**Kick-off memo: automatic pool cleaner**

A consumer brand that sells through pool shops wants a suction-side automatic cleaner for private pools. Its customers already own a filter pump and don't want to brush and vacuum by hand. The brand doesn't manufacture. A contract plastics moulder will make 30,000 a year. Its moulds open straight and take side slides, but it has no unscrewing cores.

**Supply**
- The only power is the owner's 560 W filter pump: 100 litres a minute, at up to 0.3 bar of suction.
- It connects to the female cuff of 38 mm (1.5 inch) sectional pool hose. The hose must not wind up as the cleaner turns.

**Cleaning**
- It travels by itself over floor and walls, including the curve between them, and works free of ladders and steps.
- It sweeps a path at least 350 mm wide.
- It takes in leaves and grit up to 6 mm thick. The dirt goes on to the pool's own filter.
- It runs 4 hours a day through a 150-day season.

**Size and mass**
- Assembled, without hose, it fits a shelf space 600 mm long, 460 mm wide and 420 mm high.
- It weighs no more than 1.6 kg dry, without hose.
- It sinks unaided and comes to rest the right way up.

**Handling**
- Owners haul it in by the hose: 150 N along the connection, or 100 N across it.
- Its outlying parts take sideways knocks of 50 N.
- It survives being lifted out of the water by whatever edge comes to hand.
- Setting up, clearing a blockage and changing worn parts need no tools.

**Environment**
- It lives in chlorinated water and strong sun.

# The design

**What the pump and the pool set**

The supply is worth 0.00167 m³/s × 30,000 Pa = 50 W at most, and the same water must carry the dirt. A season is 4 × 150 = 600 hours. The worst handling load is 100 N across the hose connection, because of its long lever.

**Getting a walk out of a water stream**

1. **Drive: a soft tube that shuts itself.** A turbine with gears could use part of the 50 W, but its blades would stand in the path of 6 mm grit and its shafts would run in sand. I use a diaphragm instead. Fast water lowers the pressure in its flat waist, which snaps shut. The stopped column jerks the cleaner forward, and suction in the chamber round the tube pulls the waist open again. The waist is 35 by 14 mm inside, about 350 mm², so water passes at 4.7 m/s. I expect about six beats a second, or 600 × 3,600 × 6 = 13 million a season. The seams are therefore moulded nearly folded, so that shutting hardly strains them.

2. **Stance: the tube leans at 49.5° to the floor.** Upright, its 440 mm axis would stand 445 mm high, over the limit, and the jerk would have no forward part. At 30° the 79.6 mm tube would cut the floor plane in an oval 159 mm long, far more than the disc's 113 mm opening. At 49.5°, cos 49.5° = 0.65 of the jerk points forward.

**Holding on while letting dirt in**

3. **Disc: 410 mm, in TPU of 85 Shore A.** A plain skirt lying flat would shut the dirt out, and a stiff raised plate would not follow the curve into the wall. Sixty radial pleats in five groups let the disc dish. The valleys between them stand on the floor, and five panels arch between the groups to let leaves in. Fifteen ribs underneath hold the waterway open against suction. Each panel has a slit so that it can fold over an obstacle.

4. **Foot pad: TPU of 90 Shore A.** It is bumper, sole and disc bearing in one piece. The disc turns on a 111.6 mm shoulder with about 0.7 mm of play a side. The sole stands on seven lugs 10 mm high, of which 3 mm may wear away, and the disc's middle rises towards it. The gaps between the lugs total about 199 mm, so 199 × 10 = 1,990 mm², and water enters at 0.8 m/s. On worn lugs it is 199 × 7 = 1,390 mm² and 1.2 m/s.

**Sinking and staying upright**

5. **Weight low, air high.** Polypropylene floats slightly, so four zinc plates of about 30 g sit in the keel, 37.5 mm above the floor. Lead is denser but toxic, and steel would rust where its coating chips. A sealed float of about 68 cm³ sits 140 mm higher. The pods flood through slots, and a 4 mm vent lets air out from round the cartridge.

**A hose that neither twists nor pulls off**

6. **Swivel.** The hose pipe's flange is trapped between the hand nut and an HDPE washer with 1 mm of end play. At full suction, 0.03 MPa × π × 20² = 38 N presses it down. With a friction coefficient of 0.2 at 21.5 mm radius, turning takes 0.16 N m. The cleaner's own movement has to supply that.

7. **Strength.** Across the hose, 100 N × 116 mm gives 11.6 N m at the nut's top. The pipe's section modulus there is 2,270 mm³, so the stress is 5.1 MPa, low for ASA, which yields at about 40 MPa. With the foot held fast, the body sees 37.7 N m at its button windows: 3.5 MPa in the plane of the lean, under 6 MPa sideways, without the notch effect of the windows' square corners.

8. **Nut thread: 56 by 4 mm, 1 mm deep.** A much deeper thread would need an unscrewing core. This one strips off the core at 1/26.8 = 3.7 % stretch. A haul of 150 N on four turns, 0.85 mm engaged, bears at 0.25 MPa. The 100 N across the hose tilts the nut with 16.4 N m, which peaks at 16,400 / (π × 27.5² × 4 × 0.85) = 2 MPa. Teeth in the nut click over two ribs on the neck, to resist the beat.

**Getting off ladders**

9. **A free wheel on the hose pipe.** A fixed guard would scrape and hold. A 321 mm ring on three spokes rolls along what it touches. Its open hub snaps into a groove.

**Clearing a blockage by hand**

10. **The drive is a cartridge.** Chamber, diaphragm and inner pipe come out through the foot when two side buttons are pressed, with pad and disc in place. In use, suction draws the chamber onto a step in the body, so the latches carry little. A fin keys it.

**How the pieces are made**

At 30,000 a year every made piece justifies a mould.

- Body, saddle, float collar: PP, two mould halves with long cores, so the bores must taper one way.
- Pod halves, weight covers, float halves, retaining ring, locator, deflector ring: PP, open-and-shut moulds. Only the covers need slides, under their barbs.
- Hand nut: PP, stripped off its core.
- Disc, foot pad, diaphragm: TPU. Pad and diaphragm are stripped off their cores once the splits open.
- Chamber, inlet ring, inner pipe: ABS. Hose pipe: ASA, for the sun. Thrust washer: HDPE.
- Ballast plates: die-cast zinc, tumbled and powder coated.
- Bought: one EPDM O-ring, 40 × 3 mm, squeezed about 16 %.

There are no cables. Water runs from disc to foot, diaphragm, inner pipe, hose pipe and hose. Control suction returns through the gap between the two pipes.

**Order of assembly**

1. Put the ballast plates, pod halves and covers on the saddle's keel. Slide the saddle down the body.
2. Weld the float ultrasonically and snap it into the collar's hoop. Slide the collar on.
3. Fit O-ring and locator to the chamber. Join diaphragm, retaining ring and inner pipe, feed them in, give a quarter turn, and lock the inlet ring with 40°.
4. Stretch the pad over the body's flange and the disc over the sole.
5. Push the cartridge up through the foot until both buttons click.
6. Add washer, hose pipe, nut and deflector ring.

For service, the buttons release the cartridge, the nut comes off in four turns, and pad and disc stretch off.

**Check against the brief**

- 30,000 a year, no unscrewing cores: met.
- Runs on 100 l/min and 0.3 bar: to be tested, with the beat rate.
- Hose cuff: met; the spigot grows from 38.1 to 38.8 mm.
- Hose doesn't wind up: to be tested against the 0.16 N m.
- Floor, walls and curve; ladders and steps: to be tested.
- Path of 350 mm: met, 410 mm.
- Dirt of 6 mm: to be tested. Lugs of 6 mm would have no margin when new and would miss the need as they wear. They are therefore 10 mm high, so that 10 − 3 = 7 mm is left after 3 mm of wear, when the pad is due for change. The disc's track and middle stand high enough to match, while its valleys stay on the floor. The soft panels are 8 mm up, but may sag under suction. Water enters a new pad at only 0.8 m/s, so pick-up has to be tested with the pad new and worn.
- 600-hour season: to be tested on the diaphragm's seams and the lugs.
- Space of 600 × 460 × 420 mm: met, about 533 × 410 × 378 mm with a spoke at its highest.
- 1.6 kg: to be weighed; I estimate 1.4 kg.
- Sinks and rights itself: to be tested. I estimate only about 90 g of weight in water, so trapped air matters.
- 150 N and 100 N at the hose: low stresses in pipe and thread. In the body, the peak at the windows' corners is still to be worked out, and they need a radius if it is too high. The whole joint is to be tested, because the thread is shallow and the hose's cuff holds by friction alone.
- Knocks of 50 N: to be tested. Neither the float's arm nor the keel is worked out, and both must be before release.
- Lifted by any edge: to be tested. The ring's spokes see about 16 MPa, but its hub is meant to pull off by hand, and the soft disc may slip off its track. Both holding forces have to be calculated against the wet weight, and the ramp of the pipe's groove made steeper or the pad's sole widened if they fall short.
- No tools: no joint that is opened needs one, but the hand forces to stretch pad and disc off are to be tested. The ballast is shut in for good by square barbs, but it doesn't wear.
- Chlorine and sun: to be tested; I specify the PP and TPU with light stabilisers. The chamber's ABS buttons face the sun too, and need the same or a change to ASA.

One hazard stays open: a wholly blocked intake can suck the buttons in, with about 12 N on each. Suction is then about equal above and below the cartridge, so little but the O-ring's friction holds it. The latch arms must be stiffened against that force, or the intake given a relief opening, and the result tested.

design.py (build123d, millimetres) builds the pieces and their assembly, and ends with product, the parts list, where each made piece names the folder of its shop programs. Its other words: bodies: what moves as one, the first standing still; joins: how the copies of a body hold; joints: a tree, each at 0 in the pose drawn; holds_by: the pair that keeps a setting, or hand, or load; order: each copy with the way it comes from, and how far; show: about six seconds of the product at work; comes_out: pulls right out; limbs: a latch, tab or flap that bends as part of its piece; yearly: how many are made in a year; spec: the ratings, loads, sizes and flows of such a product; turn: leaves its place by turning; lead: screwed in along its way. Part 1 of 2:

FILE: design.py
"""Suction-side diaphragm pool cleaner with a pleated disc."""
import math
from functools import cache

from build123d import *


# The body axis leans towards the keel. A station is a distance along it from its point between the foot's lugs;
# "u" is measured across it, towards the float.
LEAN, AXIS_X, AXIS_Z = 49.5, 21.5, 5
UP = Vector(-math.cos(math.radians(LEAN)), 0, math.sin(math.radians(LEAN)))
BACK = Vector(UP.Z, 0, -UP.X)
AXIS = Plane((AXIS_X, 0, AXIS_Z), x_dir=BACK, z_dir=UP)
BODY_AXIS = Axis(AXIS.origin, UP)
WALL, PLAY, DRAFT = 2.5, 0.2, 1.0

# Disc, in polyurethane of 85 Shore A
DISC_R, DISC_BORE_R, DISC_TURN = 205, 56.5, 20
DISC_TOP = [(DISC_BORE_R, 16.6), (69, 16.6), (70.5, 15.5), (120, 11), (121.5, 10), (DISC_R, 10.2)]
DISC_UNDER = [(DISC_BORE_R, 13.2), (66, 13.2), (66.5, 10.8), (78, 12.6), (118, 8.9), (122, 8), (DISC_R, 8.3)]  # ramp round the sole
TREAD_FROM, TREAD_TO, TREAD_T = 138, 150, 4.2  # the valleys between the pleats dip to the floor, and the panels arch over five mouths
GROUPS, PLEATS, PLEAT_PITCH = 5, 12, 4
PLEAT_ROWS = [(122, 2.3, 7.8), (130, 2.7, 11.2), (142, 3.0, 13.2), (DISC_R + 1, 3.9, 15.8)]  # radius, half width, top
PLEAT_SIDE, PLEAT_CROWN = 1.4, 2.1
LIP_FROM, LIP_TOP, LIP_HALF, LIP_FADE = 194, 16.5, 8.5, 12.5  # the panels' upturned edge; the last two are angles
FIN_FROM, FIN_ANGLE, FIN_T = 173, 5, 1.8
KEYHOLE_AT, KEYHOLE_D, SLIT, NOTCH = 176, 6, 1.5, 6  # the slit opens to a notch in the lip
SKID_FROM, SKID_RAMP, SKID_T = 84, 14, 1.5  # three ribs under each pleat group keep the waterway open against the suction

# Foot pad, in polyurethane of 90 Shore A
PAD_HALF, PAD_CORNER, PAD_SHOULDER, PAD_NOSE = 67.5, 28, -41.5, -78
PAD_LOW, PAD_TOP, PAD_RIM, PAD_ROUND = 28.8, 38.6, 12.5, 4
COLLAR_R, THROAT_R = 52, 49.5
SOLE_R, LUG_H, SOLE_TOP, LUGS, LUG_D = 64, 10, 13, 8, 24
GROOVE_R, GROOVE_W = 55.7, 2.2  # a groove cores the lugs out; 3 mm of their height may wear away
BEVEL_TOP = 14.5  # below this the throat's back leans with the body, so that the cartridge comes out through it
STOP_FROM, STOP_TO, STOP_LOW, STOP_T = -28, 1, 17.8, 2.8
FLANGE_LOW, FLANGE_TOP, FLANGE_INSET = 31.8, 35.2, 3  # the flange's edge lies in a groove

# Body
SADDLE_R, SADDLE_AT, TAPER = 41.6, 85, 0.05  # the saddle's cone: its radius at a station, and its slope
FOOT_R, STEP_AT, SEAM = 39.8, 205, 239.5
NECK_TOP, NECK_BORE_R, NECK_HOLE_R, SHOULDER_AT = 268, 23, 17.5, 235
THREAD_D, THREAD_PITCH, THREAD_DEPTH, THREAD_FROM, THREAD_TURNS = 56, 4, 1, 250, 4  # a closure thread on a neck wall of 4 mm
THREAD_CREST, THREAD_FLANK, THREAD_DRAFT, THREAD_PLAY = 1.2, 30, 1, 0.15  # 5 N m and a haul on the hose wedge the walls 0.1 mm apart, of 0.85 engaged
SKIRT_R, CLICKS, CLICK_R, CLICK_BITE, CLICK_H = 31.2, 24, 30.2, 0.35, 4.5  # teeth in the nut click over two ribs of the neck
KEY_W, KEY_FROM, KEY_TO = 3, 87, 118  # clocks the saddle
BUTTON = [(-10, 49.5), (-7.5, 54.5), (-3, 59), (2.5, 61), (8, 59.5), (12.5, 53), (14.3, 42), (13.4, 32.5)]  # u, station
BUTTON_LEDGE = 2.8  # the square corner by which it catches in the window
LEAD_IN = 1.5  # the chamfer of the body's mouth that presses the buttons in
REST_AT, REST_R, REST_STEP = 91, 36.3, 1.9  # the step in the bore on which the cartridge rests
KEYWAY_L, KEYWAY_W, KEYWAY_MOUTH = 16, 2.6, 16  # the flared slot in that step for the cartridge's fin
VENT_AT, VENT_D = (21, 228), 4  # on the far side; it lets the air out from round the cartridge

# Saddle and keel
SPLIT_AT, SPLIT_SLOPE = 224, 18.5  # the slanted joint under the float collar
HEM_BACK = [(50, 87), (42, 83), (36, 80.5), (30, 79), (24, 77)]  # u, station
HEM_FRONT = [(24, 77), (19, 71.5), (13, 70), (7, 76), (-2, 93), (-13, 112), (-26, 128), (-38, 137), (-50, 141)]
WING = [(0.5, 206), (4, 185), (9, 160), (14.5, 125), (17, 95), (16, 66)]
SCOOP_RIB = [(0, 206), (-5, 180), (-14, 152), (-27, 124)]
WING_ROWS = [(26, 14, 1.8), (35, 6.5, 1.5), (44, 2.2, 1.2), (54, 0.2, 0.9)]  # y, swell of the back, depth of the underside
WING_R, WING_ROOT, WING_TIP = 52, 70, 205
WEB, KEEL_HALF = 4, 10
KEEL_FRONT = [(-149, 160), (-157, 155.5), (-164, 149), (-168.8, 140), (-173, 120), (-178.5, 86), (-181.5, 50), (-180.5, 29), (-174, 19.5)]  # x, z
TEARDROP = [(-153, 138), (-160.5, 133), (-166.5, 121), (-169.5, 105), (-166, 93.5), (-155, 89), (-143, 95), (-136, 108), (-142, 125)]
KEEL_WINDOW = [(-128, 89), (-145, 79.5), (-161, 68.5), (-165, 62.5), (-161, 59), (-145, 61), (-130, 65.5), (-123, 74), (-125.5, 83)]
KEEL_SHOULDER = [(-158, 166.3), (-163, 165.3), (-167, 161), (-168.7, 153), (-169, 141)]  # a thin hood over the rib where it joins the sleeve
SHELF = [(-181, 52), (-169, 53.5), (-156, 57.3)]
WEB_TAIL = [(-158, 16), (-140, 17), (-120, 24), (-100, 32), (-92, 41), (-89.5, 53), (-80, 67)]

# Weight pod
OVAL_AT, OVAL_A, OVAL_B, OVAL_TILT = (-142.5, 37.5), 26, 15.5, 34
POD = [(-173.5, 33), (-170, 44.5), (-160, 53), (-146, 59), (-130, 63.5), (-120.5, 73), (-111, 80), (-100, 70), (-92.5, 53), (-94.5, 41), (-102, 33),
       (-120, 24.5), (-140, 17), (-156, 16), (-169, 22)]
POD_HALF, POD_WALL, POD_PEG = 15.8, 2, (-108, 52)
POD_SLOTS, SLOT_W, SLOT_DEPTH = [(-153.5, 55), (-145, 58.3), (-136, 61)], 7, 9.5  # between ribs on the pod's top; they let it flood
PLATE_T, PLATE_GAP, PIN_D, PIN_AT = 5.5, 0.25, 4, 17  # ballast plates on two pins
CATCH_HOLE, LEG_W, LEG_T, BARB = 11, 5, 1.6, 0.7  # the covers' snap legs

# Float and its collar
EGG = [(-54, 191), (-44, 198), (-21, 197), (0.5, 190.5), (15.5, 181.5), (23.5, 170.5), (18, 163.3), (4.5, 160.2), (-17, 160.3), (-36, 164.5), (-51, 176)]  # x, z
EGG_AT, EGG_HALF, EGG_WALL, EGG_GROOVE = (-18, 179), 20.5, 2, 0.6
EGG_RIM, WELD_DEPTH, WELD_SHEAR, WELD_LEAD = 3.8, 1.8, 0.35, 1  # the rim is thickened for a shear weld
HOOP_HALF, HOOP_NOSE, GUSSET_T = 7.5, (27, 169), 3
HOOP_PLAY, BEAD_AT, BEAD_L, BEAD_BITE = 0.35, (-36, 8), 8, 0.5  # four short beads hold the float, and the hoop bows between them to let it in
ARM_PLATE = [(-103, 185.5), (-88, 189), (-70, 191.2), (-50, 191.5)]
ARM_SPINE = [(-104, 196), (-84, 196.7), (-64, 198.2), (-42, 198.6)]

# Hand nut, hose pipe, thrust washer
NUT = [(33.6, 0.7), (32.3, 20), (29.5, 42), (26.3, 56), (22.6, 67)]
FLUTES, FLUTE_R = 15, 5
PIPE_R, PIPE_TOP = 20, 440
SPIGOT_L, SPIGOT_NOSE, SPIGOT_D, SPIGOT_GRIP = 35, 5, 38.1, 0.7  # for the cuff of 38 mm (1.5 inch) pool hose, which it stretches on a slow taper
WASHER_T, PIPE_FLANGE_R, PIPE_FLANGE_T, END_PLAY = 3.2, 24, 3, 1
PIPE_AT = NECK_TOP + WASHER_T

# Deflector ring
HUB_AT, HUB_L, HUB_R, HUB_GAP, RING_TURN = 329.5, 41, 24.2, 50, -72.5
TRACK_AT, TRACK_W, TRACK_DEPTH, TRACK_RAMP = 16.4, 7, 0.8, 25  # the hub's bead runs in a groove of the pipe, and pulls off over a ramp
RIM_R, RIM_AT, RIM_T, RIM_H, SPOKES = 158, 18, 5, 8.8, 3
DOME = [(21, 19.5), (38, 17.5), (55, 20.3), (72, 26), (90, 33), (112, 39.5), (126, 41), (141, 38), (152.5, 30.5), (158.8, 19.5)]  # top of the spokes: radius, height
DOME_UNDER = [(21, 16.5), (38, 14.5), (55, 17.2), (72, 22.8), (90, 29.8), (112, 36.5), (126, 38), (139.8, 35.3), (150.2, 28.5), (156.3, RIM_AT)]
SPOKE = [(18, 9), (45, 8), (75, 7.5), (100, 7.5), (118, 10.5), (131, 16.5), (140, 27), (144, 39), (144, 53), (141.5, 66), (138.3, 76), (136, 85)]  # along, half width
RIB_DEPTH, RIB_END = [10.5, 8, 7, 6.3, 5.5, 4.8, 4, 4], (154.6, 26, 24)  # of the rib under a spoke, at the dome's radii; its end in the wall
CREST = [(62, 21), (74, 29.3), (88, 36.6), (97, 38.2), (108, 37.2)]  # the ridge on a spoke's back

# Cartridge
MOUTH_AT, MOUTH_R, MOUTH_BORE_R = 82, 25, 22.8
CHAMBER_TOP, LEDGE_FROM, LEDGE_AT, SEAT_R = 263, 244, 254, 19.7  # its top stays clear of the neck's lip
SEAL_AT, SEAL_BORE, SEAL_CORD = 249, 40, 3
YOKE_T, YOKE_W, KEY_FIN_T = 3, 33, 2  # two yokes carry the latch arms and centre the cartridge; a fin keys it
ARM_R, ARM_T, ARM_U, ARM_W, ARM_END, BUTTON_GROOVES = 34.7, 2.9, 0.5, 17, 56, (42, 45.5, 49, 52.5)
BUTTON_PRESS = 4.5  # degrees that a latch arm bends until its button is inside the body's bore
BAYONET_R, BAYONET_T, BAYONET_TO, BAYONET_TURN, BAYONET_CLICK = 28, 3, 22.5, 40, 0.25  # the chamber's lugs for the inlet ring
HOOK_ANGLE, HOOK_W, INLET_T, INLET_GAP, PIP_BITE = 57, 8.4, 2.4, 0.6, 0.2
HOOK_T = 2  # a hook's head passes under the yoke while it rides the click
GRIP_R, GRIP_W, GRIP_L = 30.2, 17, 10  # the inlet ring's finger cups
DIAPHRAGM_L, DIAPHRAGM_FLANGE, CUFF_L, CUFF_R, CUFF_GRIP = 142, 3, 18, 17, 0.3
WAIST = [(17, 13.5, 13.5, 2, 2, 0), (28, 14.4, 12.3, 1.8, 1.7, 0.08), (42, 16.6, 8.9, 1.5, 1.4, 0.27), (55, 17.5, 7, 1.5, 1.4, 0.35),
         (68, 16.5, 8.6, 1.5, 1.4, 0.28), (81, 14.1, 11.9, 1.9, 1.8, 0.09),
         (92, 12.8, 12.8, 2.2, 2.2, 0)]  # height, half bore across the seams and the lips, wall at each, and how far the seams are pinched
CUP_R, CUP_DEPTH, BARREL_RIBS = 19.7, 12, 14
RETAINER_AT, RETAINER_L, RING_CHAMFER = 129, 7, 1.4
INNER_R, INNER_L, LOCATOR_T, TAB_R, TAB_W, TAB_T, TAB_PLAY, DETENT = 14.25, 180, 4.5, 17, 6, 3, 0.3, 0.3
THRUST_R, THRUST_W = 19, 16  # the inner pipe's collar bears under the chamber's ledge
SPLINE_AT, SPLINE_R = 25, 1.2  # a rib in the chamber's seat keeps the locator from turning: its angle and radius
DIAPHRAGM_AT = MOUTH_AT - DIAPHRAGM_FLANGE
INNER_AT = DIAPHRAGM_AT + DIAPHRAGM_L - CUFF_L


def point(u, station):
    return tuple(AXIS.from_local_coords((u, 0, station)))


def at(station, turn=0):
    return AXIS.location * Pos(0, 0, station) * Rot(0, 0, turn)


def side_view(points):
    """Points given as (u, station), as (x, z)."""
    return [point(*p)[::2] for p in points]


def cone_r(station):
    """Outside radius of the saddle and the float collar."""
    return SADDLE_R - TAPER * (station - SADDLE_AT)


def slope(degrees):
    return math.tan(math.radians(degrees))


def curve(points, y=0, closed=False):
    return Edge.make_spline([Vector(x, y, z) for x, z in points], periodic=closed)


def beside(points, by, closed=False, count=14):
    """Points on a curve that runs parallel to the one through the given points, on its right."""
    edge = curve(points, closed=closed)
    steps = [k / (count - (not closed)) for k in range(count)]
    return [((edge @ t).X + by * (edge % t).Z, (edge @ t).Z - by * (edge % t).X) for t in steps]


def grown(points, by):
    """A closed outline, moved outward."""
    area = sum(a[0] * b[1] - a[1] * b[0] for a, b in zip(points, points[1:] + points[:1]))
    return beside(points, by if area > 0 else -by, closed=True, count=44)


def outline(points, y):
    return Face(Wire([curve(points, y, closed=True)]))


def bounded(y, *runs):
    """A face at y inside runs of (x, z): each run is a spline, and straight lines link the runs."""
    edges = []
    for run, after in zip(runs, runs[1:] + runs[:1]):
        if len(run) > 2:
            edges.append(curve(run, y))
        elif len(run) == 2:
            edges.append(Edge.make_line(*((x, y, z) for x, z in run)))
        if math.dist(run[-1], after[0]) > 1e-6:
            edges.append(Edge.make_line((run[-1][0], y, run[-1][1]), (after[0][0], y, after[0][1])))
    return Face(Wire(edges))


def strip(path, y, thickness):
    """The section of a rib that follows a path."""
    count = max(14, 4 * len(path))
    return bounded(y, beside(path, thickness / 2, count=count), beside(path, -thickness / 2, count=count)[::-1])


def polygon(points, y=0):
    return bounded(y, *([p] for p in points))


def rib(path, half_width, root, tip):
    """Sections of a rib that stands to both sides of the middle plane."""
    return [strip(path, -half_width, tip), strip(path, 0, root), strip(path, half_width, tip)]


def on_axis(profile):
    """A section of (radius, station), to be revolved about the body axis."""
    return polygon(side_view(profile))


# ---------------------------------------------------------------- disc

def pleat_sections(side, crown, past=0):
    """Arches along a pleat, less a wall at the sides and the crown."""
    (r0, w0, t0), (r1, w1, t1) = PLEAT_ROWS[-2:]
    more = past / (r1 - r0)
    sections = []
    for r, half, top in PLEAT_ROWS[:-1] + [(r1 + past, w1 + more * (w1 - w0), t1 + more * (t1 - t0))]:
        half, top = half - side, top - crown
        nose, foot = 0.8 * half, 0.8 * half + 0.12 * (top + 4)
        a, b, c, d = (r, -foot, -4), (r, -nose, top - 0.9 * nose), (r, nose, top - 0.9 * nose), (r, foot, -4)
        sections.append(Face(Wire([Edge.make_line(a, b), Edge.make_three_point_arc(b, (r, 0, top), c), Edge.make_line(c, d), Edge.make_line(d, a)])))
    return sections


def lip_sections(drop, past=0):
    """Radial sections of a panel's upturned edge."""
    sections = []
    for angle, rise in ((-LIP_FADE, 0), (-LIP_HALF, 1), (-LIP_HALF / 2, 1), (0, 1), (LIP_HALF / 2, 1), (LIP_HALF, 1), (LIP_FADE, 0)):
        base = DISC_TOP[-1][1] - 1 - drop
        top = base + 0.3 + rise * (LIP_TOP - DISC_TOP[-1][1] + 0.7)
        start, end = LIP_FROM + 0.7 * drop, DISC_R - 1.5 + 0.7 * drop
        sections.append(Rot(0, 0, angle) * polygon([(start, -3), (start, base), (end, top), (DISC_R + 2 + past, top), (DISC_R + 2 + past, -3)]))
    return sections


GROUP_HALF = PLEAT_PITCH * (PLEATS - 1) / 2
GROUP_PLACES = [Rot(0, 0, 360 * g / GROUPS) for g in range(GROUPS)]
PLEAT_PLACES = [group * Rot(0, 0, PLEAT_PITCH * k - GROUP_HALF) for group in GROUP_PLACES for k in range(PLEATS)]
PANEL_PLACES = [Rot(0, 0, 360 * (g + 0.5) / GROUPS) for g in range(GROUPS)]


def valleys(floor, inner, outer):
    """What the valleys of one pleat group dip through, from the skin's two heights down to their floor."""
    with BuildPart() as dip:
        profile = [(122.5, inner + 0.4), (TREAD_FROM, floor), (TREAD_TO, floor), (DISC_R - 1.5, outer + 0.4), (DISC_R - 1.5, outer + 1), (122.5, inner + 1)]
        revolve(Rot(0, 0, -GROUP_HALF) * polygon(profile), Axis.Z, 2 * GROUP_HALF)
    return dip.part


@cache
def disc_upper():
    """All that lies under the disc's upper face."""
    with BuildPart() as pleat:
        loft(pleat_sections(0, 0), ruled=True)
    with BuildPart() as panel:
        loft(lip_sections(0), ruled=True)
        fin = [(FIN_FROM, 0), (FIN_FROM, 9), (DISC_R - 1, LIP_TOP - 0.3), (DISC_R - 1, 0)]
        for way in (-1, 1):
            extrude(Rot(0, 0, way * FIN_ANGLE) * polygon(fin), FIN_T / 2, both=True)
    dip = valleys(TREAD_T, DISC_TOP[-2][1], DISC_TOP[-1][1])
    with BuildPart() as upper:
        revolve(polygon(DISC_TOP[:-1] + [(DISC_R + 3, DISC_TOP[-1][1]), (DISC_R + 3, -5), (DISC_BORE_R - 0.2, -5)]), Axis.Z)
        add([place * dip for place in GROUP_PLACES], mode=Mode.SUBTRACT)
        add([place * pleat.part for place in PLEAT_PLACES] + [place * panel.part for place in PANEL_PLACES])
        revolve(polygon([(0, -6), (DISC_R + 0.2, -6), (DISC_R - 0.2, 20), (0, 20)]), Axis.Z, mode=Mode.INTERSECT)
        with Locations(*PANEL_PLACES):  # keyhole slits let each panel fold over an obstacle
            with Locations((KEYHOLE_AT, 0, -6)):
                Cone(KEYHOLE_D / 2 - 0.2, KEYHOLE_D / 2 + 0.2, 27, align=(Align.CENTER, Align.CENTER, Align.MIN), mode=Mode.SUBTRACT)
        side = [(KEYHOLE_AT, SLIT / 2), (LIP_FROM - 1, SLIT / 2), (DISC_R + 1, NOTCH / 2)]
        slit = Face(Wire.make_polygon([(x, y, -6) for x, y in side] + [(x, -y, -6) for x, y in side[::-1]]))
        extrude([place * slit for place in PANEL_PLACES], 27, dir=(0, 0, 1), mode=Mode.SUBTRACT)
    return upper.part


@cache
def disc_under():
    """The room under the disc, with the pleats' tunnels; it runs on past the rim."""
    past = 12
    with BuildPart() as tunnel:
        loft(pleat_sections(PLEAT_SIDE, PLEAT_CROWN, past / 2), ruled=True)
    with BuildPart() as lip:
        loft(lip_sections(2.4, past / 2), ruled=True)
    with BuildPart() as skid:
        for z, start, half in ((0.3, SKID_FROM + SKID_RAMP, SKID_T / 2), (13.5, SKID_FROM, SKID_T / 2 + 0.3)):
            with BuildSketch(Plane.XY.offset(z)):
                with Locations((start, 0)):
                    Rectangle(TREAD_FROM + 1 - start, 2 * half, align=(Align.MIN, Align.CENTER))
        loft()
    rim = DISC_UNDER[-1][1]
    dip = valleys(0, DISC_UNDER[-2][1], rim)
    with BuildPart() as under:
        revolve(polygon([(0, -20), (0, DISC_UNDER[0][1])] + DISC_UNDER[1:] + [(DISC_R + past, rim + 0.05 * past), (DISC_R + past, -20)]), Axis.Z)
        add([place * dip for place in GROUP_PLACES], mode=Mode.SUBTRACT)
        add([place * tunnel.part for place in PLEAT_PLACES] + [place * lip.part for place in PANEL_PLACES])
        add([place * Rot(0, 0, k * (GROUP_HALF - PLEAT_PITCH / 2)) * skid.part for place in GROUP_PLACES for k in (-1, 0, 1)], mode=Mode.SUBTRACT)
    return under.part


def make_disc():
    """The soft skirt that suction holds to the floor; it turns freely in the foot pad's track.
    Dirt comes in along the pleats' tunnels, and leaves and grit up to 6 mm under the panels."""
    with BuildPart() as disc:
        add(disc_upper())
        add(disc_under(), mode=Mode.SUBTRACT)
    return disc.part


# ---------------------------------------------------------------- foot pad

def octagon(inset, z, corner):
    """The pad's outline at height z, moved inward."""
    half, k = PAD_HALF - inset, inset * slope(22.5)
    front = PAD_HALF - (PAD_SHOULDER - PAD_NOSE)
    side = [(half, PAD_CORNER - k), (PAD_CORNER - k, half), (PAD_SHOULDER + k, half), (PAD_NOSE + inset, front - k)]
    face = Face(Wire.make_polygon([(x, y, z) for x, y in side] + [(x, -y, z) for x, y in side[::-1]]))
    return face.fillet_2d(corner, face.vertices())


@cache
def pad_outside():
    with BuildPart() as pad:
        extrude(octagon(0, PAD_LOW, PAD_ROUND + 1), PAD_TOP - PAD_LOW, dir=(0, 0, 1))  # bumper
        fillet(pad.edges().group_by(Axis.Z)[-1] + pad.edges().group_by(Axis.Z)[0], PAD_ROUND)
        track = DISC_BORE_R - 0.7  # the disc's bore runs on a shoulder of the collar
        revolve(polygon([(0, LUG_H), (SOLE_R - 0.6, LUG_H), (SOLE_R, LUG_H + 0.6), (SOLE_R, SOLE_TOP - 0.2), (track, SOLE_TOP), (track, SOLE_TOP + 2.3),
                         (COLLAR_R, SOLE_TOP + 4), (COLLAR_R, PAD_LOW + 1), (0, PAD_LOW + 1)]), Axis.Z)
        with BuildPart():  # water and dirt come in between the lugs; the gap at the rear is the widest
            with PolarLocations(SOLE_R - 4, LUGS - 1, 360 / LUGS, 360 - 360 / LUGS):
                Cone(LUG_D / 2 - 1, LUG_D / 2, LUG_H + 0.5, align=(Align.CENTER, Align.CENTER, Align.MIN))
            Cone(SOLE_R - 3.5, SOLE_R - 0.7, LUG_H + 0.5, align=(Align.CENTER, Align.CENTER, Align.MIN), mode=Mode.INTERSECT)
            half = GROOVE_W / 2
            revolve(polygon([(GROOVE_R - half, -1), (GROOVE_R + half, -1), (GROOVE_R + half - 0.2, LUG_H + 1), (GROOVE_R - half + 0.2, LUG_H + 1)]),
                    Axis.Z, mode=Mode.SUBTRACT)
        out = PAD_HALF - 0.5
        stop = [(STOP_FROM, out - 0.5), (0, out), (STOP_TO, out - 0.2), (STOP_TO + 0.5, COLLAR_R - 2), (STOP_TO - STOP_T - 0.5, COLLAR_R - 2),
                (STOP_TO - STOP_T, out - STOP_T), (STOP_FROM, out - STOP_T + 0.5)]
        for way in (-1, 1):  # the stops keep the disc down on the sole
            extrude(Face(Wire.make_polygon([(x, way * y, STOP_LOW) for x, y in stop])), PAD_LOW + PAD_ROUND - STOP_LOW - 1, dir=(0, 0, 1))
    return pad.part


@cache
def pad_groove():
    """The room for the body's flange, and the opening in the lip over it."""
    with BuildPart() as groove:
        loft([octagon(PAD_RIM, FLANGE_TOP - 1, 3), octagon(PAD_RIM - 0.3, PAD_TOP + 1, 3)])
        extrude(octagon(FLANGE_INSET - 0.1, FLANGE_LOW, 4), FLANGE_TOP - FLANGE_LOW, dir=(0, 0, 1))
    return groove.part


@cache
def pad_throat():
    with BuildPart() as throat:
        revolve(polygon([(0, -1), (THROAT_R + 1.4, -1), (THROAT_R + 1.2, LUG_H), (THROAT_R + 0.2, SOLE_TOP + 2), (THROAT_R, FLANGE_LOW), (0, FLANGE_LOW)]), Axis.Z)
        with BuildSketch(Plane.XY.offset(BEVEL_TOP)):
            Circle(THROAT_R - 0.5)
        extrude(amount=(BEVEL_TOP + 1) / UP.Z, dir=-UP)
    return throat.part


def make_foot_pad():
    """Bumper, track for the disc and sole in one soft piece, stretched over the body's flange."""
    with BuildPart() as pad:
        add(pad_outside())
        add(pad_groove(), mode=Mode.SUBTRACT)
        add(pad_throat(), mode=Mode.SUBTRACT)
    return pad.part


# ---------------------------------------------------------------- body

def body_r(station):
    """Outside radius of the body under the saddle."""
    return cone_r(station) - WALL - PLAY


def foot_r(station):
    """Outside radius of the body below the saddle."""
    return FOOT_R + (body_r(SADDLE_AT) - FOOT_R) * (station + 20) / (SADDLE_AT + 20)


def thread_r(station):
    """Major radius of the neck's thread, which tapers for the nut's draft."""
    return THREAD_D / 2 - slope(THREAD_DRAFT) * (station - THREAD_FROM)


def thread_turns(crest_r, width, z, turns):
    """A thread's ridge about Z, from the radius and the width of its crest; its root is sunk a little into its core."""
    depth, steps = THREAD_DEPTH + 0.4, 36
    crest, root = width / 2, width / 2 + depth * slope(THREAD_FLANK)
    tooth = polygon([(crest_r, z - crest), (crest_r - width * slope(3 * THREAD_DRAFT), z + crest), (crest_r - depth, z + root), (crest_r - depth, z - root)])
    rises = [THREAD_PITCH * k / steps for k in range(round(turns * steps) + 1)]
    with BuildPart() as ridge:
        loft([Rot(0, 0, 360 * rise / THREAD_PITCH) * Pos(-rise * slope(THREAD_DRAFT), 0, rise) * tooth for rise in rises])
    return ridge.part


SEAT_LOW_R, SEAT_TOP_R, NECK_R = body_r(STEP_AT) - 1.2, body_r(SEAM), thread_r(NECK_TOP) - THREAD_DEPTH
BODY_BORE = [(0, -60), (FOOT_R - WALL + 0.5, -60), (REST_R, REST_AT), (REST_R - REST_STEP, REST_AT), (body_r(135) - WALL, 135),
             (body_r(STEP_AT - 8) - WALL, STEP_AT - 8), (SEAT_LOW_R - WALL, STEP_AT), (SEAT_TOP_R - WALL, SHOULDER_AT - 3.5),
             (NECK_BORE_R + 1, SEAM - 1.3), (NECK_BORE_R + 0.1, SEAM + 1.5), (NECK_BORE_R - 0.15, NECK_TOP - WALL),
             (NECK_HOLE_R + 0.1, NECK_TOP - WALL), (NECK_HOLE_R, NECK_TOP), (0, NECK_TOP)]
NECK_ROOT_R = thread_r(SEAM) - THREAD_DEPTH
NECK = [(SEAT_TOP_R, SHOULDER_AT), (NECK_ROOT_R + 1.7, SEAM - 0.8), (NECK_ROOT_R + 0.7, SEAM + 0.4), (NECK_ROOT_R + 0.1, SEAM + 1.8),
        (NECK_ROOT_R - 0.1, SEAM + 3.5), (NECK_R, NECK_TOP)]  # a cone and a blend lead from the collar's seat into the neck


def button_section(y, grow, plane_points=list):
    """The D-shaped release button at y."""
    arch = beside(BUTTON, -grow, count=12)
    drop = grow * 1.1
    arch[0], arch[-1] = (arch[0][0] - 0.4 * drop, arch[0][1] - 0.9 * drop), (arch[-1][0] - 0.1 * drop, arch[-1][1] - 1.1 * drop)
    return bounded(y, plane_points(arch), plane_points([(arch[-1][0] - BUTTON_LEDGE - grow, arch[-1][1])]))


def click_section(plane, tip, back, half):
    """A tooth or rib of the nut's lock, with flanks of 30 degrees from its tip and straight sides behind them."""
    shoulder = tip + math.copysign((half - 0.3) * slope(30), back - tip)
    side = [(tip, 0.3), (shoulder, half), (back, half + 0.1)]
    return plane * Face(Wire.make_polygon(side + [(x, -y) for x, y in side[::-1]]))


def heel_section(z, longer, wider):
    """The level section of the leaning tube at height z, grown outward."""
    station = (z - AXIS_Z) / UP.Z
    return Face(Wire([Edge.make_ellipse(foot_r(station) / UP.Z + longer, foot_r(station) + wider, Plane((point(0, station)[0] + 0.3, 0, z)))]))


def vent():
    """The air hole through the body and the float collar."""
    x, _, z = point(*VENT_AT)
    return Solid.make_cone(VENT_D / 2 - 0.2, VENT_D / 2 + 0.3, 25, Plane((x, 10, z), z_dir=(0, 1, 0)))


@cache
def body_outside():
    with BuildPart() as body:
        revolve(on_axis([(0, -20), (FOOT_R, -20), (body_r(SADDLE_AT), SADDLE_AT), (body_r(STEP_AT), STEP_AT), (SEAT_LOW_R, STEP_AT + 0.1),
                         *NECK, (0, NECK_TOP)]), BODY_AXIS)
        split(bisect_by=Plane.XY.offset(FLANGE_LOW))
        add(AXIS * thread_turns(thread_r(THREAD_FROM), THREAD_CREST, THREAD_FROM, THREAD_TURNS))
        for turn in (0, 180):
            loft([click_section(at(station, turn), CLICK_R + CLICK_BITE - lead, NECK_R - 0.5, 1.5)
                  for station, lead in ((SHOULDER_AT - 1, 0), (SEAM + CLICK_H - 1, 0.05), (SEAM + CLICK_H, 0.7))], ruled=True)
        with BuildPart() as flange:
            extrude(octagon(FLANGE_INSET, FLANGE_LOW, 4), FLANGE_TOP - FLANGE_LOW + 1, dir=(0, 0, 1))
            with BuildSketch(Plane.YZ):  # draft from the parting line
                Polygon((-70, FLANGE_LOW - 1), (70, FLANGE_LOW - 1), (70, FLANGE_TOP - 0.7), (0, FLANGE_TOP), (-70, FLANGE_TOP - 0.7), align=None)
            extrude(amount=100, both=True, mode=Mode.INTERSECT)
        loft([heel_section(FLANGE_TOP + up, out, out / 2) for up, out in ((-1, 4), (0.6, 1.2), (3.5, -0.3))], ruled=True)  # blend into the flange
        key = [(body_r(KEY_FROM) - 1, KEY_FROM), (body_r(KEY_FROM) + 2.2, KEY_FROM), (body_r(KEY_TO) + 1.2, KEY_TO - 2), (body_r(KEY_TO) - 1, KEY_TO)]
        extrude(on_axis(key), KEY_W / 2, both=True)
        for way in (-1, 1):
            loft([button_section(way * 31, 0.3, side_view), button_section(way * 42, 0.6, side_view)], mode=Mode.SUBTRACT)
        add(vent(), mode=Mode.SUBTRACT)
    return body.part


@cache
def body_room():
    """The bore, with the lead-in for the buttons and the slot for the cartridge's fin."""
    end = REST_AT + KEYWAY_L
    with BuildPart() as keyway:
        revolve(on_axis([(0, REST_AT - 1), (REST_R - 0.05, REST_AT - 1), (REST_R - 0.2, end), (0, end)]), BODY_AXIS)
        with BuildSketch(Plane(AXIS.origin, x_dir=(0, 1, 0), z_dir=BACK)):
            side = [(KEYWAY_MOUTH / 2, REST_AT - 2), (KEYWAY_W / 2, REST_AT + 8), (KEYWAY_W / 2 - 0.1, end + 1)]
            Polygon(*side, *[(-y, s) for y, s in side[::-1]], align=None)
        extrude(amount=-FOOT_R, mode=Mode.INTERSECT)
    with BuildPart() as room:
        revolve(on_axis(BODY_BORE), BODY_AXIS)
        add(keyway.part)
        loft([heel_section(FLANGE_LOW - 0.5, -5, LEAD_IN + 0.3 - WALL), heel_section(FLANGE_LOW + 3, -7, -0.3 - WALL)])
    return room.part


def make_body():
    """The leaning tube that carries everything, with its foot flange, two button windows and the threaded neck."""
    with BuildPart() as body:
        add(body_outside())
        add(body_room(), mode=Mode.SUBTRACT)
    return body.part


# ---------------------------------------------------------------- saddle and keel

SPLIT = Plane(point(0, SPLIT_AT), x_dir=BACK - UP * slope(SPLIT_SLOPE), z_dir=UP + BACK * slope(SPLIT_SLOPE))
OVAL = Plane((OVAL_AT[0], 0, OVAL_AT[1]), x_dir=(1, 0, slope(OVAL_TILT)), z_dir=(0, -1, 0))


@cache
def sleeve_bore():
    """The room for the body inside the saddle and the float collar, with the saddle's slot for its key."""
    with BuildPart() as bore:
        revolve(on_axis([(0, 20), (body_r(20) + PLAY, 20), (body_r(STEP_AT) + PLAY, STEP_AT), (SEAT_LOW_R + PLAY, STEP_AT + 0.1),
                         (SEAT_TOP_R + PLAY, SEAM + 1), (0, SEAM + 1)]), BODY_AXIS)
        for station, out, half in ((20, body_r(KEY_FROM) + 8.5, KEY_W / 2 + PLAY + 1), (KEY_TO + 1, body_r(KEY_TO) + 1.4, KEY_W / 2 + PLAY)):
            with BuildSketch(AXIS.offset(station)):
                Rectangle(out, 2 * half, align=(Align.MIN, Align.CENTER))
        loft()
    return bore.part


def wing_section(y, above, below):
    """A wing at y: its back swells towards its lower end."""
    back = [(u + 1 + above * (WING[0][1] - s) / (WING_TIP - WING_ROOT), s) for u, s in WING]
    return bounded(y, side_view(back), side_view([(u - below, s) for u, s in WING[::-1]]))


def below_hem(y, lift):
    """All that lies below the saddle's lower edge, at y."""
    back = [(u, s + lift) for u, s in HEM_BACK]
    front = [(u + 0.8 * lift * (u < 10), s + lift) for u, s in HEM_FRONT]
    return bounded(y, side_view(back), side_view(front), side_view([(-50, 10)]), side_view([(50, 10)]))


def over_saddle():
    """The room that the float collar and the nut take above the slanted joint."""
    reach = cone_r(SPLIT_AT) + 1.4
    rise = reach * slope(SPLIT_SLOPE)
    with BuildPart() as room:
        extrude(on_axis([(-reach, SPLIT_AT + rise), (reach, SPLIT_AT - rise), (reach + 2, PIPE_TOP), (-reach - 6, PIPE_TOP)]), reach + 1, both=True)
    return room.part


@cache
def saddle_outside():
    with BuildPart() as ribs:  # the side wings, and the ribs round the scoops under them
        loft(rib(beside(side_view([(WING[-1][0], 69.5)] + HEM_FRONT[2:]), 0.6), WING_R + 1, 5.2, 4.2), ruled=True)
        for way in (-1, 1):
            loft([wing_section(way * y, above, below) for y, above, below in WING_ROWS])
            loft([strip(side_view(SCOOP_RIB), way * 20, 3.2), strip(side_view(SCOOP_RIB), way * (WING_R + 3), 1.9)])
        tips = [(WING_R - 7, WING_ROOT - 3), (WING_R - 1.5, WING_ROOT + 3), (WING_R - 0.5, WING_ROOT + 12), (WING_R - 3, WING_ROOT + 35), (42.8, 145),
                (cone_r(WING_TIP) - 0.3, WING_TIP)]
        revolve(bounded(0, side_view(tips), side_view([(0, WING_TIP)]), side_view([(0, WING_ROOT - 3)])), BODY_AXIS, mode=Mode.INTERSECT)
    with BuildPart() as keel:
        web = bounded(0, KEEL_FRONT, WEB_TAIL, side_view([(-30, 115)]))
        extrude(web, WEB / 2, both=True)
        extrude([outline(TEARDROP, 0), outline(KEEL_WINDOW, 0)], WEB, both=True, mode=Mode.SUBTRACT)
        loft(rib(KEEL_FRONT, KEEL_HALF, 3.5, 3), ruled=True)
        loft(rib(KEEL_SHOULDER, KEEL_HALF - 0.3, 1.9, 1.6), ruled=True)
        loft(rib(SHELF, KEEL_HALF - 0.5, 2.4, 1.8), ruled=True)
        with BuildSketch(OVAL):
            Rectangle(CATCH_HOLE, CATCH_HOLE, rotation=45)
        extrude(amount=WEB, both=True, mode=Mode.SUBTRACT)
        with BuildSketch(OVAL):  # pins for the ballast plates
            with Locations((-PIN_AT, 0), (PIN_AT, 0)):
                Circle(PIN_D / 2)
        extrude(amount=WEB / 2 + 1.7 * PLATE_T, both=True, taper=DRAFT)
        with BuildSketch(Plane.XZ):  # peg for the pod's halves
            with Locations(POD_PEG):
                Circle(PIN_D / 2)
        extrude(amount=WEB / 2 + 4, both=True, taper=DRAFT)
    with BuildPart() as saddle:
        revolve(on_axis([(0, 55), (cone_r(55), 55), (cone_r(SEAM), SEAM), (0, SEAM)]), BODY_AXIS)
        add(ribs.part)
        ridge = lambda y, sink: polygon(side_view([(30, 75), (cone_r(75) + 2.4 - sink, 75), (cone_r(135) - 0.2 - sink, 135), (30, 135)]), y)
        loft([ridge(-9, 3.6), ridge(0, 0), ridge(9, 3.6)], ruled=True)  # the ridge over the key
        loft([below_hem(-60, 0.8), below_hem(0, 0), below_hem(60, 0.8)], ruled=True, mode=Mode.SUBTRACT)
        add(keel.part)
        add(over_saddle(), mode=Mode.SUBTRACT)
    return saddle.part


def make_saddle():
    """A keyed sleeve on the body, with the side wings and the keel."""
    with BuildPart() as saddle:
        add(saddle_outside())
        add(sleeve_bore(), mode=Mode.SUBTRACT)
    return saddle.part


# ---------------------------------------------------------------- weight pod

def oval_r(angle, grow):
    a, b, t = OVAL_A + grow, OVAL_B + grow, angle - math.radians(OVAL_TILT)
    return a * b / math.hypot(b * math.cos(t), a * math.sin(t))


def pod_section(y, fullness, wall):
    """An outline between the pod's foot (fullness 1) and the land round the cover (0)."""
    points = []
    for x, z in grown(POD, -wall):
        dx, dz = x - OVAL_AT[0], z - OVAL_AT[1]
        angle = math.atan2(dz, dx)
        r = fullness * math.hypot(dx, dz) + (1 - fullness) * oval_r(angle, 1 - wall)
        points.append((OVAL_AT[0] + r * math.cos(angle), OVAL_AT[1] + r * math.sin(angle)))
    return outline(points, -y)


@cache
def pod_outside():
    with BuildPart() as pod:
        loft([pod_section(WEB / 2, 1, 0), pod_section(8.1, 0.82, 0), pod_section(13.1, 0.44, 0), pod_section(POD_HALF, 0, 0)])
    return pod.part


@cache
def pod_slots():
    with BuildPart() as slots:
        with BuildSketch(Plane.XZ.offset(WEB / 2 - 0.5)):
            with Locations(*POD_SLOTS):
                Rectangle(SLOT_W, SLOT_W, rotation=18)
        extrude(amount=SLOT_DEPTH + 0.5, taper=3)
    return slots.part.solids()


@cache
def pod_room():
    with BuildPart() as room:
        loft([pod_section(WEB / 2 - 1, 1.02, POD_WALL), pod_section(7.4, 0.82, POD_WALL), pod_section(11.6, 0.44, POD_WALL),
              pod_section(POD_HALF - POD_WALL, 0, POD_WALL)])
        with BuildSketch(OVAL.offset(POD_HALF - POD_WALL - 1)):  # window for the cover
            Ellipse(OVAL_A - 3, OVAL_B - 3)
        extrude(amount=POD_WALL + 1)
        add(pod_slots())
        peg = Plane((POD_PEG[0], -WEB / 2, POD_PEG[1]), z_dir=(0, -1, 0))
        with Locations(peg):  # socket for the keel's peg
            Cone(PIN_D / 2 + 1.6, PIN_D / 2 + 1.9, 14, align=(Align.CENTER, Align.CENTER, Align.MIN), mode=Mode.SUBTRACT)
            Cone(PIN_D / 2 + 0.2, PIN_D / 2, 8.6, align=(Align.CENTER, Align.CENTER, Align.MIN))
    return room.part


@cache
def make_weight_pod_left():
    # A shell over the ballast on one side of the keel, which the cover holds on
    with BuildPart() as pod:
        add(pod_outside())
        add(pod_room(), mode=Mode.SUBTRACT)
    return pod.part


def make_weight_pod_right():
    with BuildPart() as pod:
        mirror(make_weight_pod_left(), about=Plane.XZ)
    return pod.part


def make_ballast_plate():
    # Four die-cast zinc plates weight the keel, with a hole for the covers' legs
    with BuildPart() as plate:
        for z, shrink in ((0, 0), (PLATE_T, 0.3)):
            with BuildSketch(Plane.XY.offset(z)):
                Ellipse(OVAL_A - 1.4 - shrink, OVAL_B - 1.4 - shrink)
        loft()
        with BuildSketch():
            RectangleRounded(CATCH_HOLE + 2.6, CATCH_HOLE + 2.6, 2, rotation=45)
            with Locations((-PIN_AT, 0), (PIN_AT, 0)):
                Circle(PIN_D / 2 + 0.4)
        extrude(amount=PLATE_T, taper=-3, mode=Mode.SUBTRACT)
    return plate.part


LEG_L = POD_HALF + WEB / 2 + 0.3  # the barbs click in whatever the three mouldings scatter


def make_weight_cover():
    """Its legs stand at 45 degrees to the oval, so that those of the two covers pass each other."""
    with BuildPart() as cover:
        for z, shrink in ((0, 0), (1, 0.25), (1.7, 0.9), (2, 1.8)):
            with BuildSketch(Plane.XY.offset(z)):
                Ellipse(OVAL_A - shrink, OVAL_B - shrink, rotation=45)
        loft(ruled=True)
        out = CATCH_HOLE / 2 - 0.05
        leg = [(out + 0.1, 0.5), (out, -LEG_L), (out + BARB, -LEG_L), (out + BARB, -LEG_L - 0.6), (out - 0.6, -LEG_L - 3.5),
               (out - LEG_T + 0.2, -LEG_L - 3.5), (out - LEG_T - 0.3, 0.5)]
        with BuildPart():
            extrude([polygon([(way * x, z) for x, z in leg]) for way in (-1, 1)], LEG_W, both=True)
            with BuildSketch(Plane.YZ):
                Polygon((-LEG_W / 2 - 0.4, 1), (-LEG_W / 2, -LEG_L - 4), (LEG_W / 2, -LEG_L - 4), (LEG_W / 2 + 0.4, 1), align=None)
            extrude(amount=CATCH_HOLE, both=True, mode=Mode.INTERSECT)
        with Locations(Rot(0, 0, 45)):  # studs centre it in the pod's window
            with Locations((OVAL_A - 4.7, 0), (4.7 - OVAL_A, 0), (0, OVAL_B - 4.7), (0, 4.7 - OVAL_B)):
                Cone(1.2, 1.5, POD_WALL, align=(Align.CENTER, Align.CENTER, Align.MAX))
    return cover.part


# ---------------------------------------------------------------- float and collar

def egg_sections(way, rim, crown, start):
    """Outlines of one half of the float, from y = start to its crown, less a wall at the rim and at the crown."""
    base, sections = grown(EGG, -rim), []
    for k in range(10):
        t = math.radians(87) * k / 9
        rise = math.sin(t) ** 0.85
        size = math.cos(t) ** 0.68 - 0.02 * rise * math.cos(t)
        sections.append(outline([(EGG_AT[0] + size * (x - EGG_AT[0]), EGG_AT[1] + size * (z - EGG_AT[1])) for x, z in base],
                                way * (start + (EGG_HALF - crown - start) * rise)))
    return sections


def egg_slab(grow, y0, y1):
    return Solid.extrude(outline(grown(EGG, grow), y0), (0, y1 - y0, 0))


EGG_JOINT, TONGUE_L = -(EGG_GROOVE + EGG_RIM) / 2, WELD_DEPTH + WELD_LEAD


@cache
def float_outside(way):
    with BuildPart() as half:
        loft(egg_sections(way, 0, 0, 1.5))
        add(egg_slab(-EGG_GROOVE, 0, way * 1.5))  # the waist that the hoop's beads snap into
        if way < 0:  # the tongue: its tip pilots, and its root is larger than the socket by what the weld melts
            steps = ((0, WELD_SHEAR), (WELD_DEPTH - 0.2, WELD_SHEAR), (WELD_DEPTH, -0.03), (TONGUE_L, -0.1))
            loft([outline(grown(EGG, EGG_JOINT + out), y) for y, out in steps], ruled=True)
    return half.part


@cache
def float_room(way):
    floor = TONGUE_L + 0.4 if way > 0 else 1.4  # under the tongue's tip is a trap for the melt
    with BuildPart() as room:
        loft(egg_sections(way, EGG_RIM, EGG_WALL, floor))
        if way < 0:
            loft([outline(grown(EGG, 0.1 - EGG_RIM), -floor), outline(grown(EGG, 0.2 - EGG_RIM), TONGUE_L + 0.4)])
        else:
            add(egg_slab(EGG_JOINT, -1, floor))
    return room.part


def make_float_left():
    """The half with the tongue; the two halves are welded into a sealed egg."""
    with BuildPart() as half:
        add(float_outside(-1))
        add(float_room(-1), mode=Mode.SUBTRACT)
    return half.part


def make_float_right():
    with BuildPart() as half:
        add(float_outside(1))
        add(float_room(1), mode=Mode.SUBTRACT)
    return half.part


def hoop_section(y, wall):
    """The hoop's outside, drawn out to a point at its nose."""
    points = grown(EGG, wall)
    reach = [math.exp(-math.dist(p, HOOP_NOSE) / 5) for p in points]
    return outline([(x + 3.5 * w, z - 1 * w) for (x, z), w in zip(points, reach)], y)


def hoop_beads():
    """Two beads on each long side of the hoop, with flanks of 50 degrees; their roots are sunk into its wall."""
    with BuildPart() as beads:
        with Locations(*[(x, 0, EGG_AT[1]) for x in BEAD_AT]):
            Box(BEAD_L, 3.6, 3 * EGG_HALF)
        add(egg_slab(HOOP_PLAY + 1, -HOOP_HALF, HOOP_HALF), mode=Mode.INTERSECT)
        loft([outline(grown(EGG, out - BEAD_BITE), y) for y, out in ((-1.9, 1.2), (-0.9, 0), (0.9, 0), (1.9, 1.2))], ruled=True, mode=Mode.SUBTRACT)
    return beads.part


def slanted_ring(lift, proud):
    """The collar's outline on the slanted joint, or parallel above it."""
    points = []
    for k in range(24):
        c, s = math.cos(k * math.pi / 12), math.sin(k * math.pi / 12)
        r = (cone_r(SPLIT_AT + lift) + proud * (1 + 0.5 * c)) / (1 - TAPER * slope(SPLIT_SLOPE) * c)
        points.append(AXIS.from_local_coords((r * c, r * s, SPLIT_AT + lift - slope(SPLIT_SLOPE) * r * c)))
    return Face(Wire([Edge.make_spline(points, periodic=True, parameters=list(range(25)))]))


@cache
def collar_outside():
    with BuildPart() as arm:
        loft(rib(ARM_PLATE, 26, 3.7, 3), ruled=True)
        with BuildSketch(Plane.XY.offset(175)):
            with BuildLine():
                plan = [(-104, 25), (-90, 16.5), (-72, 9.5), (-49, HOOP_HALF - 0.8)]
                Spline(*plan)
                Spline(*[(x, -y) for x, y in plan])
                Line(plan[0], (plan[0][0], -plan[0][1]))
                Line(plan[-1], (plan[-1][0], -plan[-1][1]))
            make_face()
        extrude(amount=30, mode=Mode.INTERSECT)
        gusset = side_view([(33, 214.5), (cone_r(212) + 1.6, 211), (44, 193), (50, 181)]) + [(-48, 175), (-44, 198.5), (-64, 198), (-84, 196.5), (-101, 196)]
        extrude(polygon(gusset), GUSSET_T / 2, both=True)
        loft(rib(ARM_SPINE, HOOP_HALF - 0.3, 3.4, 3), ruled=True)
        for foot, top, half in (((-76, 190.3), (-74, 197), 9.5), ((-63, 191.2), (-62, 198), 7.2), ((-72, 191), (-66, 181), 8.5)):  # cross ribs
            tip = (foot[0] + 0.1 * (top[0] - foot[0]), foot[1] + 0.1 * (top[1] - foot[1]))
            loft([strip([foot, tip], -half, 1.4), strip([foot, top], 0, 2.2), strip([foot, tip], half, 1.4)], ruled=True)
    with BuildPart() as collar:
        top = [AXIS.from_local_coords(((cone_r(SEAM) + 0.2) * math.cos(k * math.pi / 12), (cone_r(SEAM) + 0.2) * math.sin(k * math.pi / 12),
                                       SEAM)) for k in range(24)]
        loft([slanted_ring(0, 1.4), slanted_ring(1.2, 1.9), slanted_ring(3.4, 0),
              Face(Wire([Edge.make_spline(top, periodic=True, parameters=list(range(25)))]))], ruled=True)
        add(arm.part)
        loft([hoop_section(-HOOP_HALF, 1.5), hoop_section(0, 3), hoop_section(HOOP_HALF, 1.5)])
        loft([outline(grown(EGG, HOOP_PLAY + slope(DRAFT) * abs(y)), y) for y in (-HOOP_HALF - 1, 0, HOOP_HALF + 1)], ruled=True, mode=Mode.SUBTRACT)
        add(hoop_beads())
        add(under_collar(), mode=Mode.SUBTRACT)
        add(vent(), mode=Mode.SUBTRACT)
    return collar.part


def under_collar():
    """The room that the saddle takes under the slanted joint."""
    with BuildPart() as room:
        revolve(on_axis([(0, 20), (cone_r(20) + 0.5, 20), (cone_r(SEAM) + 0.5, SEAM), (0, SEAM)]), BODY_AXIS)
        split(bisect_by=SPLIT, keep=Keep.BOTTOM)
    return room.part


def make_float_collar():
    """Sits on the saddle's slanted end, which clocks it, and carries the float in a hoop."""
    with BuildPart() as collar:
        add(collar_outside())
        add(sleeve_bore(), mode=Mode.SUBTRACT)
    return collar.part


# ---------------------------------------------------------------- nut, hose pipe, ring

NUT_SHOULDER = PIPE_AT + PIPE_FLANGE_T + END_PLAY - SEAM
JOURNAL_R = PIPE_R + 0.3
NUT_CORE = [(thread_r(station) + THREAD_PLAY - THREAD_DEPTH, station - SEAM) for station in (THREAD_FROM + 1, PIPE_AT)]
NUT_ROOM = [(0, 0), (SKIRT_R, 0), (SKIRT_R - 0.3, CLICK_H + 1.5), (29.6, THREAD_FROM - SEAM - 2), *NUT_CORE, (26, 40), (24, 55), (22.8, 55),
            (22.6, NUT_SHOULDER), (JOURNAL_R + 0.7, NUT_SHOULDER), (JOURNAL_R + 0.55, NUT_SHOULDER + 0.6), (JOURNAL_R, NUT[-1][1]), (0, NUT[-1][1])]


@cache
def nut_outside():
    flank = curve(NUT)
    with BuildPart() as flute:
        for t, depth in ((0.02, -0.1), (0.12, 0.7), (0.3, 1.2), (0.5, 1.4), (0.7, 1.2), (0.87, 0.8), (0.98, -0.1)):
            with BuildSketch(Plane.XY.offset((flank @ t).Z)):
                with Locations(((flank @ t).X + FLUTE_R - depth, 0)):
                    Circle(FLUTE_R)
        loft()
    with BuildPart() as nut:
        revolve(bounded(0, NUT, [(0, NUT[-1][1])], [(0, 0), (NUT[0][0] - 0.6, 0)]), Axis.Z)
        with PolarLocations(0, FLUTES, start_angle=-5):
            add(flute.part, mode=Mode.SUBTRACT)
    return nut.part

@cache
def nut_room():
    """The nut's inside. Its thread bears on the lower flank of the neck's for four full turns, and runs out in the skirt."""
    groove = THREAD_PITCH - THREAD_CREST - 2 * THREAD_DEPTH * slope(THREAD_FLANK)
    start = THREAD_FROM - THREAD_PITCH + (groove - THREAD_CREST) / 2 + THREAD_PLAY * slope(THREAD_FLANK) - 0.02
    with BuildPart() as room:
        revolve(polygon(NUT_ROOM), Axis.Z)
        add(thread_turns(thread_r(start) + THREAD_PLAY, groove, start - SEAM, THREAD_TURNS + 1.25))
        for k in range(CLICKS):
            turn = Rot(0, 0, 360 * (k + 0.5) / CLICKS)
            loft([click_section(turn * Pos(0, 0, z), CLICK_R - lean, SKIRT_R + 1, 2.4) for z, lean in ((-1, 0), (CLICK_H + 5, 0.2))], mode=Mode.SUBTRACT)
    return room.part


def make_hand_nut():
    """Clamps collar and saddle on the body, traps the hose pipe's flange with end play, and clicks so that the beat can't undo it."""
    with BuildPart() as nut:
        add(nut_outside())
        add(nut_room(), mode=Mode.SUBTRACT)
    return nut.part


PIPE_L = PIPE_TOP - PIPE_AT
PIPE_TRACK = HUB_AT + TRACK_AT - PIPE_AT
TRACK_RISE, SPIGOT_R = TRACK_DEPTH / slope(TRACK_RAMP), SPIGOT_D / 2
PIPE_OUTSIDE = [(0, 0), (PIPE_FLANGE_R - 0.4, 0), (PIPE_FLANGE_R, 0.4), (PIPE_FLANGE_R, PIPE_FLANGE_T - 0.2), (PIPE_R, PIPE_FLANGE_T),
                (PIPE_R, PIPE_TRACK - TRACK_W / 2 - 0.4), (PIPE_R - TRACK_DEPTH, PIPE_TRACK - TRACK_W / 2), (PIPE_R - TRACK_DEPTH, PIPE_TRACK + TRACK_W / 2),
                (PIPE_R, PIPE_TRACK + TRACK_W / 2 + TRACK_RISE), (PIPE_R, PIPE_L - SPIGOT_L - 2), (SPIGOT_R + SPIGOT_GRIP / 2, PIPE_L - SPIGOT_L),
                (SPIGOT_R, PIPE_L - SPIGOT_NOSE), (SPIGOT_R - 1.5, PIPE_L), (0, PIPE_L)]
PIPE_BORE = [(0, 0), (PIPE_R - 1.8, 0), (SPIGOT_R - 2.35, PIPE_L - SPIGOT_NOSE), (SPIGOT_R - 3, PIPE_L), (0, PIPE_L)]


def make_hose_pipe():
    """Swivels in the nut and takes the hose's cuff."""
    with BuildPart() as pipe:
        revolve(polygon(PIPE_OUTSIDE), Axis.Z)
        revolve(polygon(PIPE_BORE), Axis.Z, mode=Mode.SUBTRACT)
    return pipe.part


def make_thrust_washer():
    # Wide face down on the neck; the pipe's flange runs on the narrow land
    with BuildPart() as washer:
        land = WASHER_T - 0.6
        revolve(polygon([(NECK_HOLE_R - 0.5, 0), (NECK_R - 0.1, 0), (NECK_R - 0.2, land), (PIPE_FLANGE_R, land), (PIPE_FLANGE_R - 0.5, WASHER_T),
                         (PIPE_R - 0.5, WASHER_T), (PIPE_R - 1, land), (NECK_HOLE_R - 0.4, land)]), Axis.Z)
    return washer.part


def spoke_plans(margin):
    """A spoke's outline below and above it; it narrows upward, for draft."""
    tip, plans = SPOKE[-1][1], []
    for z, grow in ((10, margin + 0.4), (45, margin - 0.4)):
        edge = [(x - grow * min(y / 30, 1), y + grow * max(1 - y / 50, 0)) for x, y in SPOKE]
        plans.append(Rot(-90, 0, 0) * bounded(-z, edge, [(RIM_R + 12, tip + 18), (RIM_R + 12, -tip - 18)], [(x, -y) for x, y in edge[::-1]]))
    return plans


def make_deflector_ring():
    """A wheel on the hose pipe that rolls the cleaner off ladders and steps."""
    middle = [((r + q) / 2, (a + b) / 2) for (r, a), (q, b) in zip(DOME, DOME_UNDER)]
    with BuildPart() as spoke:
        revolve(Rot(0, 0, -40) * bounded(0, DOME, DOME_UNDER[::-1]), Axis.Z, 80)
        loft(spoke_plans(0), mode=Mode.INTERSECT)
        ribs = [(r, z + 1, z - depth) for (r, z), depth in zip(DOME_UNDER, RIB_DEPTH)] + [RIB_END]
        loft([Face(Wire.make_polygon([(r, -2.1, root), (r, -1.7, edge), (r, 1.7, edge), (r, 2.1, root)])) for r, root, edge in ribs])
        crest = lambda y, lower: bounded(y, [(r, z - lower * (0 < k < len(CREST) - 1)) for k, (r, z) in enumerate(CREST)], [middle[4], middle[3]])
        loft([crest(-1.6, 1.2), crest(0, 0), crest(1.6, 1.2)], ruled=True)
    with BuildPart() as ring:
        revolve(polygon([(0, 0), (HUB_R - 0.4, 0), (HUB_R, TRACK_AT), (HUB_R - 0.4, HUB_L - 0.6), (HUB_R - 1, HUB_L), (0, HUB_L)]), Axis.Z)
        opening = -180 / SPOKES
        for way in (-1, 1):  # a bead stiffens each end of the hub
            with Locations(Rot(0, 0, opening + way * (HUB_GAP / 2 + 5))):
                with Locations((HUB_R - 0.6, 0, TRACK_AT)):
                    Cone(2.2, 1.8, HUB_L - TRACK_AT - 1.5, align=(Align.CENTER, Align.CENTER, Align.MIN))
                    Cone(1.9, 2.2, TRACK_AT - 0.5, align=(Align.CENTER, Align.CENTER, Align.MAX))
        with BuildSketch(Plane.XZ):
            with Locations((RIM_R, RIM_AT)):
                Ellipse(RIM_T / 2, RIM_H / 2)
        revolve(axis=Axis.Z)
        with PolarLocations(0, SPOKES):
            add(spoke.part)
        bore, bead = PIPE_R + 0.3, PIPE_R - TRACK_DEPTH + 0.25
        revolve(polygon([(0, 0), (bore + 0.8, 0), (bore + 0.2, 0.8), (bore, TRACK_AT - TRACK_W / 2 - 0.5),
                         (bead + 0.06, TRACK_AT - TRACK_W / 2 + 0.7), (bead, TRACK_AT), (bead + 0.06, TRACK_AT + TRACK_W / 2 + 0.2),
                         (bore, TRACK_AT + TRACK_W / 2 + 0.2 + TRACK_RISE), (bore + 0.3, HUB_L), (0, HUB_L)]), Axis.Z, mode=Mode.SUBTRACT)
        wedge = lambda z, half: Rot(0, 0, opening) * Face(Wire.make_polygon([(5, -5 * slope(half), z), (HUB_R + 3, -(HUB_R + 3) * slope(half), z),
                                                            (HUB_R + 3, (HUB_R + 3) * slope(half), z), (5, 5 * slope(half), z)]))
        # open between two spokes, so that it springs over the pipe
        loft([wedge(-1, HUB_GAP / 2 + 0.8), wedge(TRACK_AT, HUB_GAP / 2), wedge(HUB_L + 1, HUB_GAP / 2 + 1.1)], ruled=True, mode=Mode.SUBTRACT)
    return ring.part


# ---------------------------------------------------------------- cartridge

def in_chamber(points):
    """Points given with stations, as heights above the chamber's mouth."""
    return [(r, s - MOUTH_AT) for r, s in points]


SEAL_R, LAND_R, YOKE_AT, YOKE_R = SEAL_BORE / 2 + 0.5, NECK_BORE_R - 0.4, REST_AT - YOKE_T, REST_R - 0.35
CHAMBER_BORE = in_chamber([(0, MOUTH_AT), (MOUTH_BORE_R + 0.5, MOUTH_AT), (MOUTH_BORE_R, MOUTH_AT + 1), (MOUTH_BORE_R - 1.3, 223),
                           (THRUST_R + 0.5, 232), (THRUST_R + 0.35, LEDGE_FROM), (TAB_R + 0.7, LEDGE_FROM), (TAB_R + 0.6, LEDGE_AT), (0, LEDGE_AT)])
CHAMBER_SEAT = in_chamber([(0, LEDGE_AT), (SEAT_R, LEDGE_AT), (SEAT_R + 0.2, CHAMBER_TOP), (0, CHAMBER_TOP)])
ARM_BACK = [(ARM_R + 2.3, -10), (ARM_R + 1.6, 44), (ARM_R + 0.3, 54), (ARM_R - ARM_T - 0.2, 70), (ARM_R - ARM_T - 0.5, YOKE_AT)]
BETWEEN_ARMS = in_chamber([(0, -10), *ARM_BACK, (0, YOKE_AT)])  # the room under the yokes, between the latch arms and behind their buttons
LEAF_BACK = [(ARM_R - ARM_T, YOKE_AT), (ARM_R - ARM_T + 0.35, ARM_END)]
LUG_FROM = ARM_U + ARM_W / 2 + 1


def band(u0, u1):
    """The room between two planes across the cartridge, on one side; it narrows outward, for draft."""
    side = lambda y, less: polygon([(u0 + less, -60), (u1 - less, -60), (u1 - less, 30), (u0 + less, 30)], y)
    with BuildPart() as room:
        loft([side(5, -0.4), side(40, 0.1)])
    return room.part
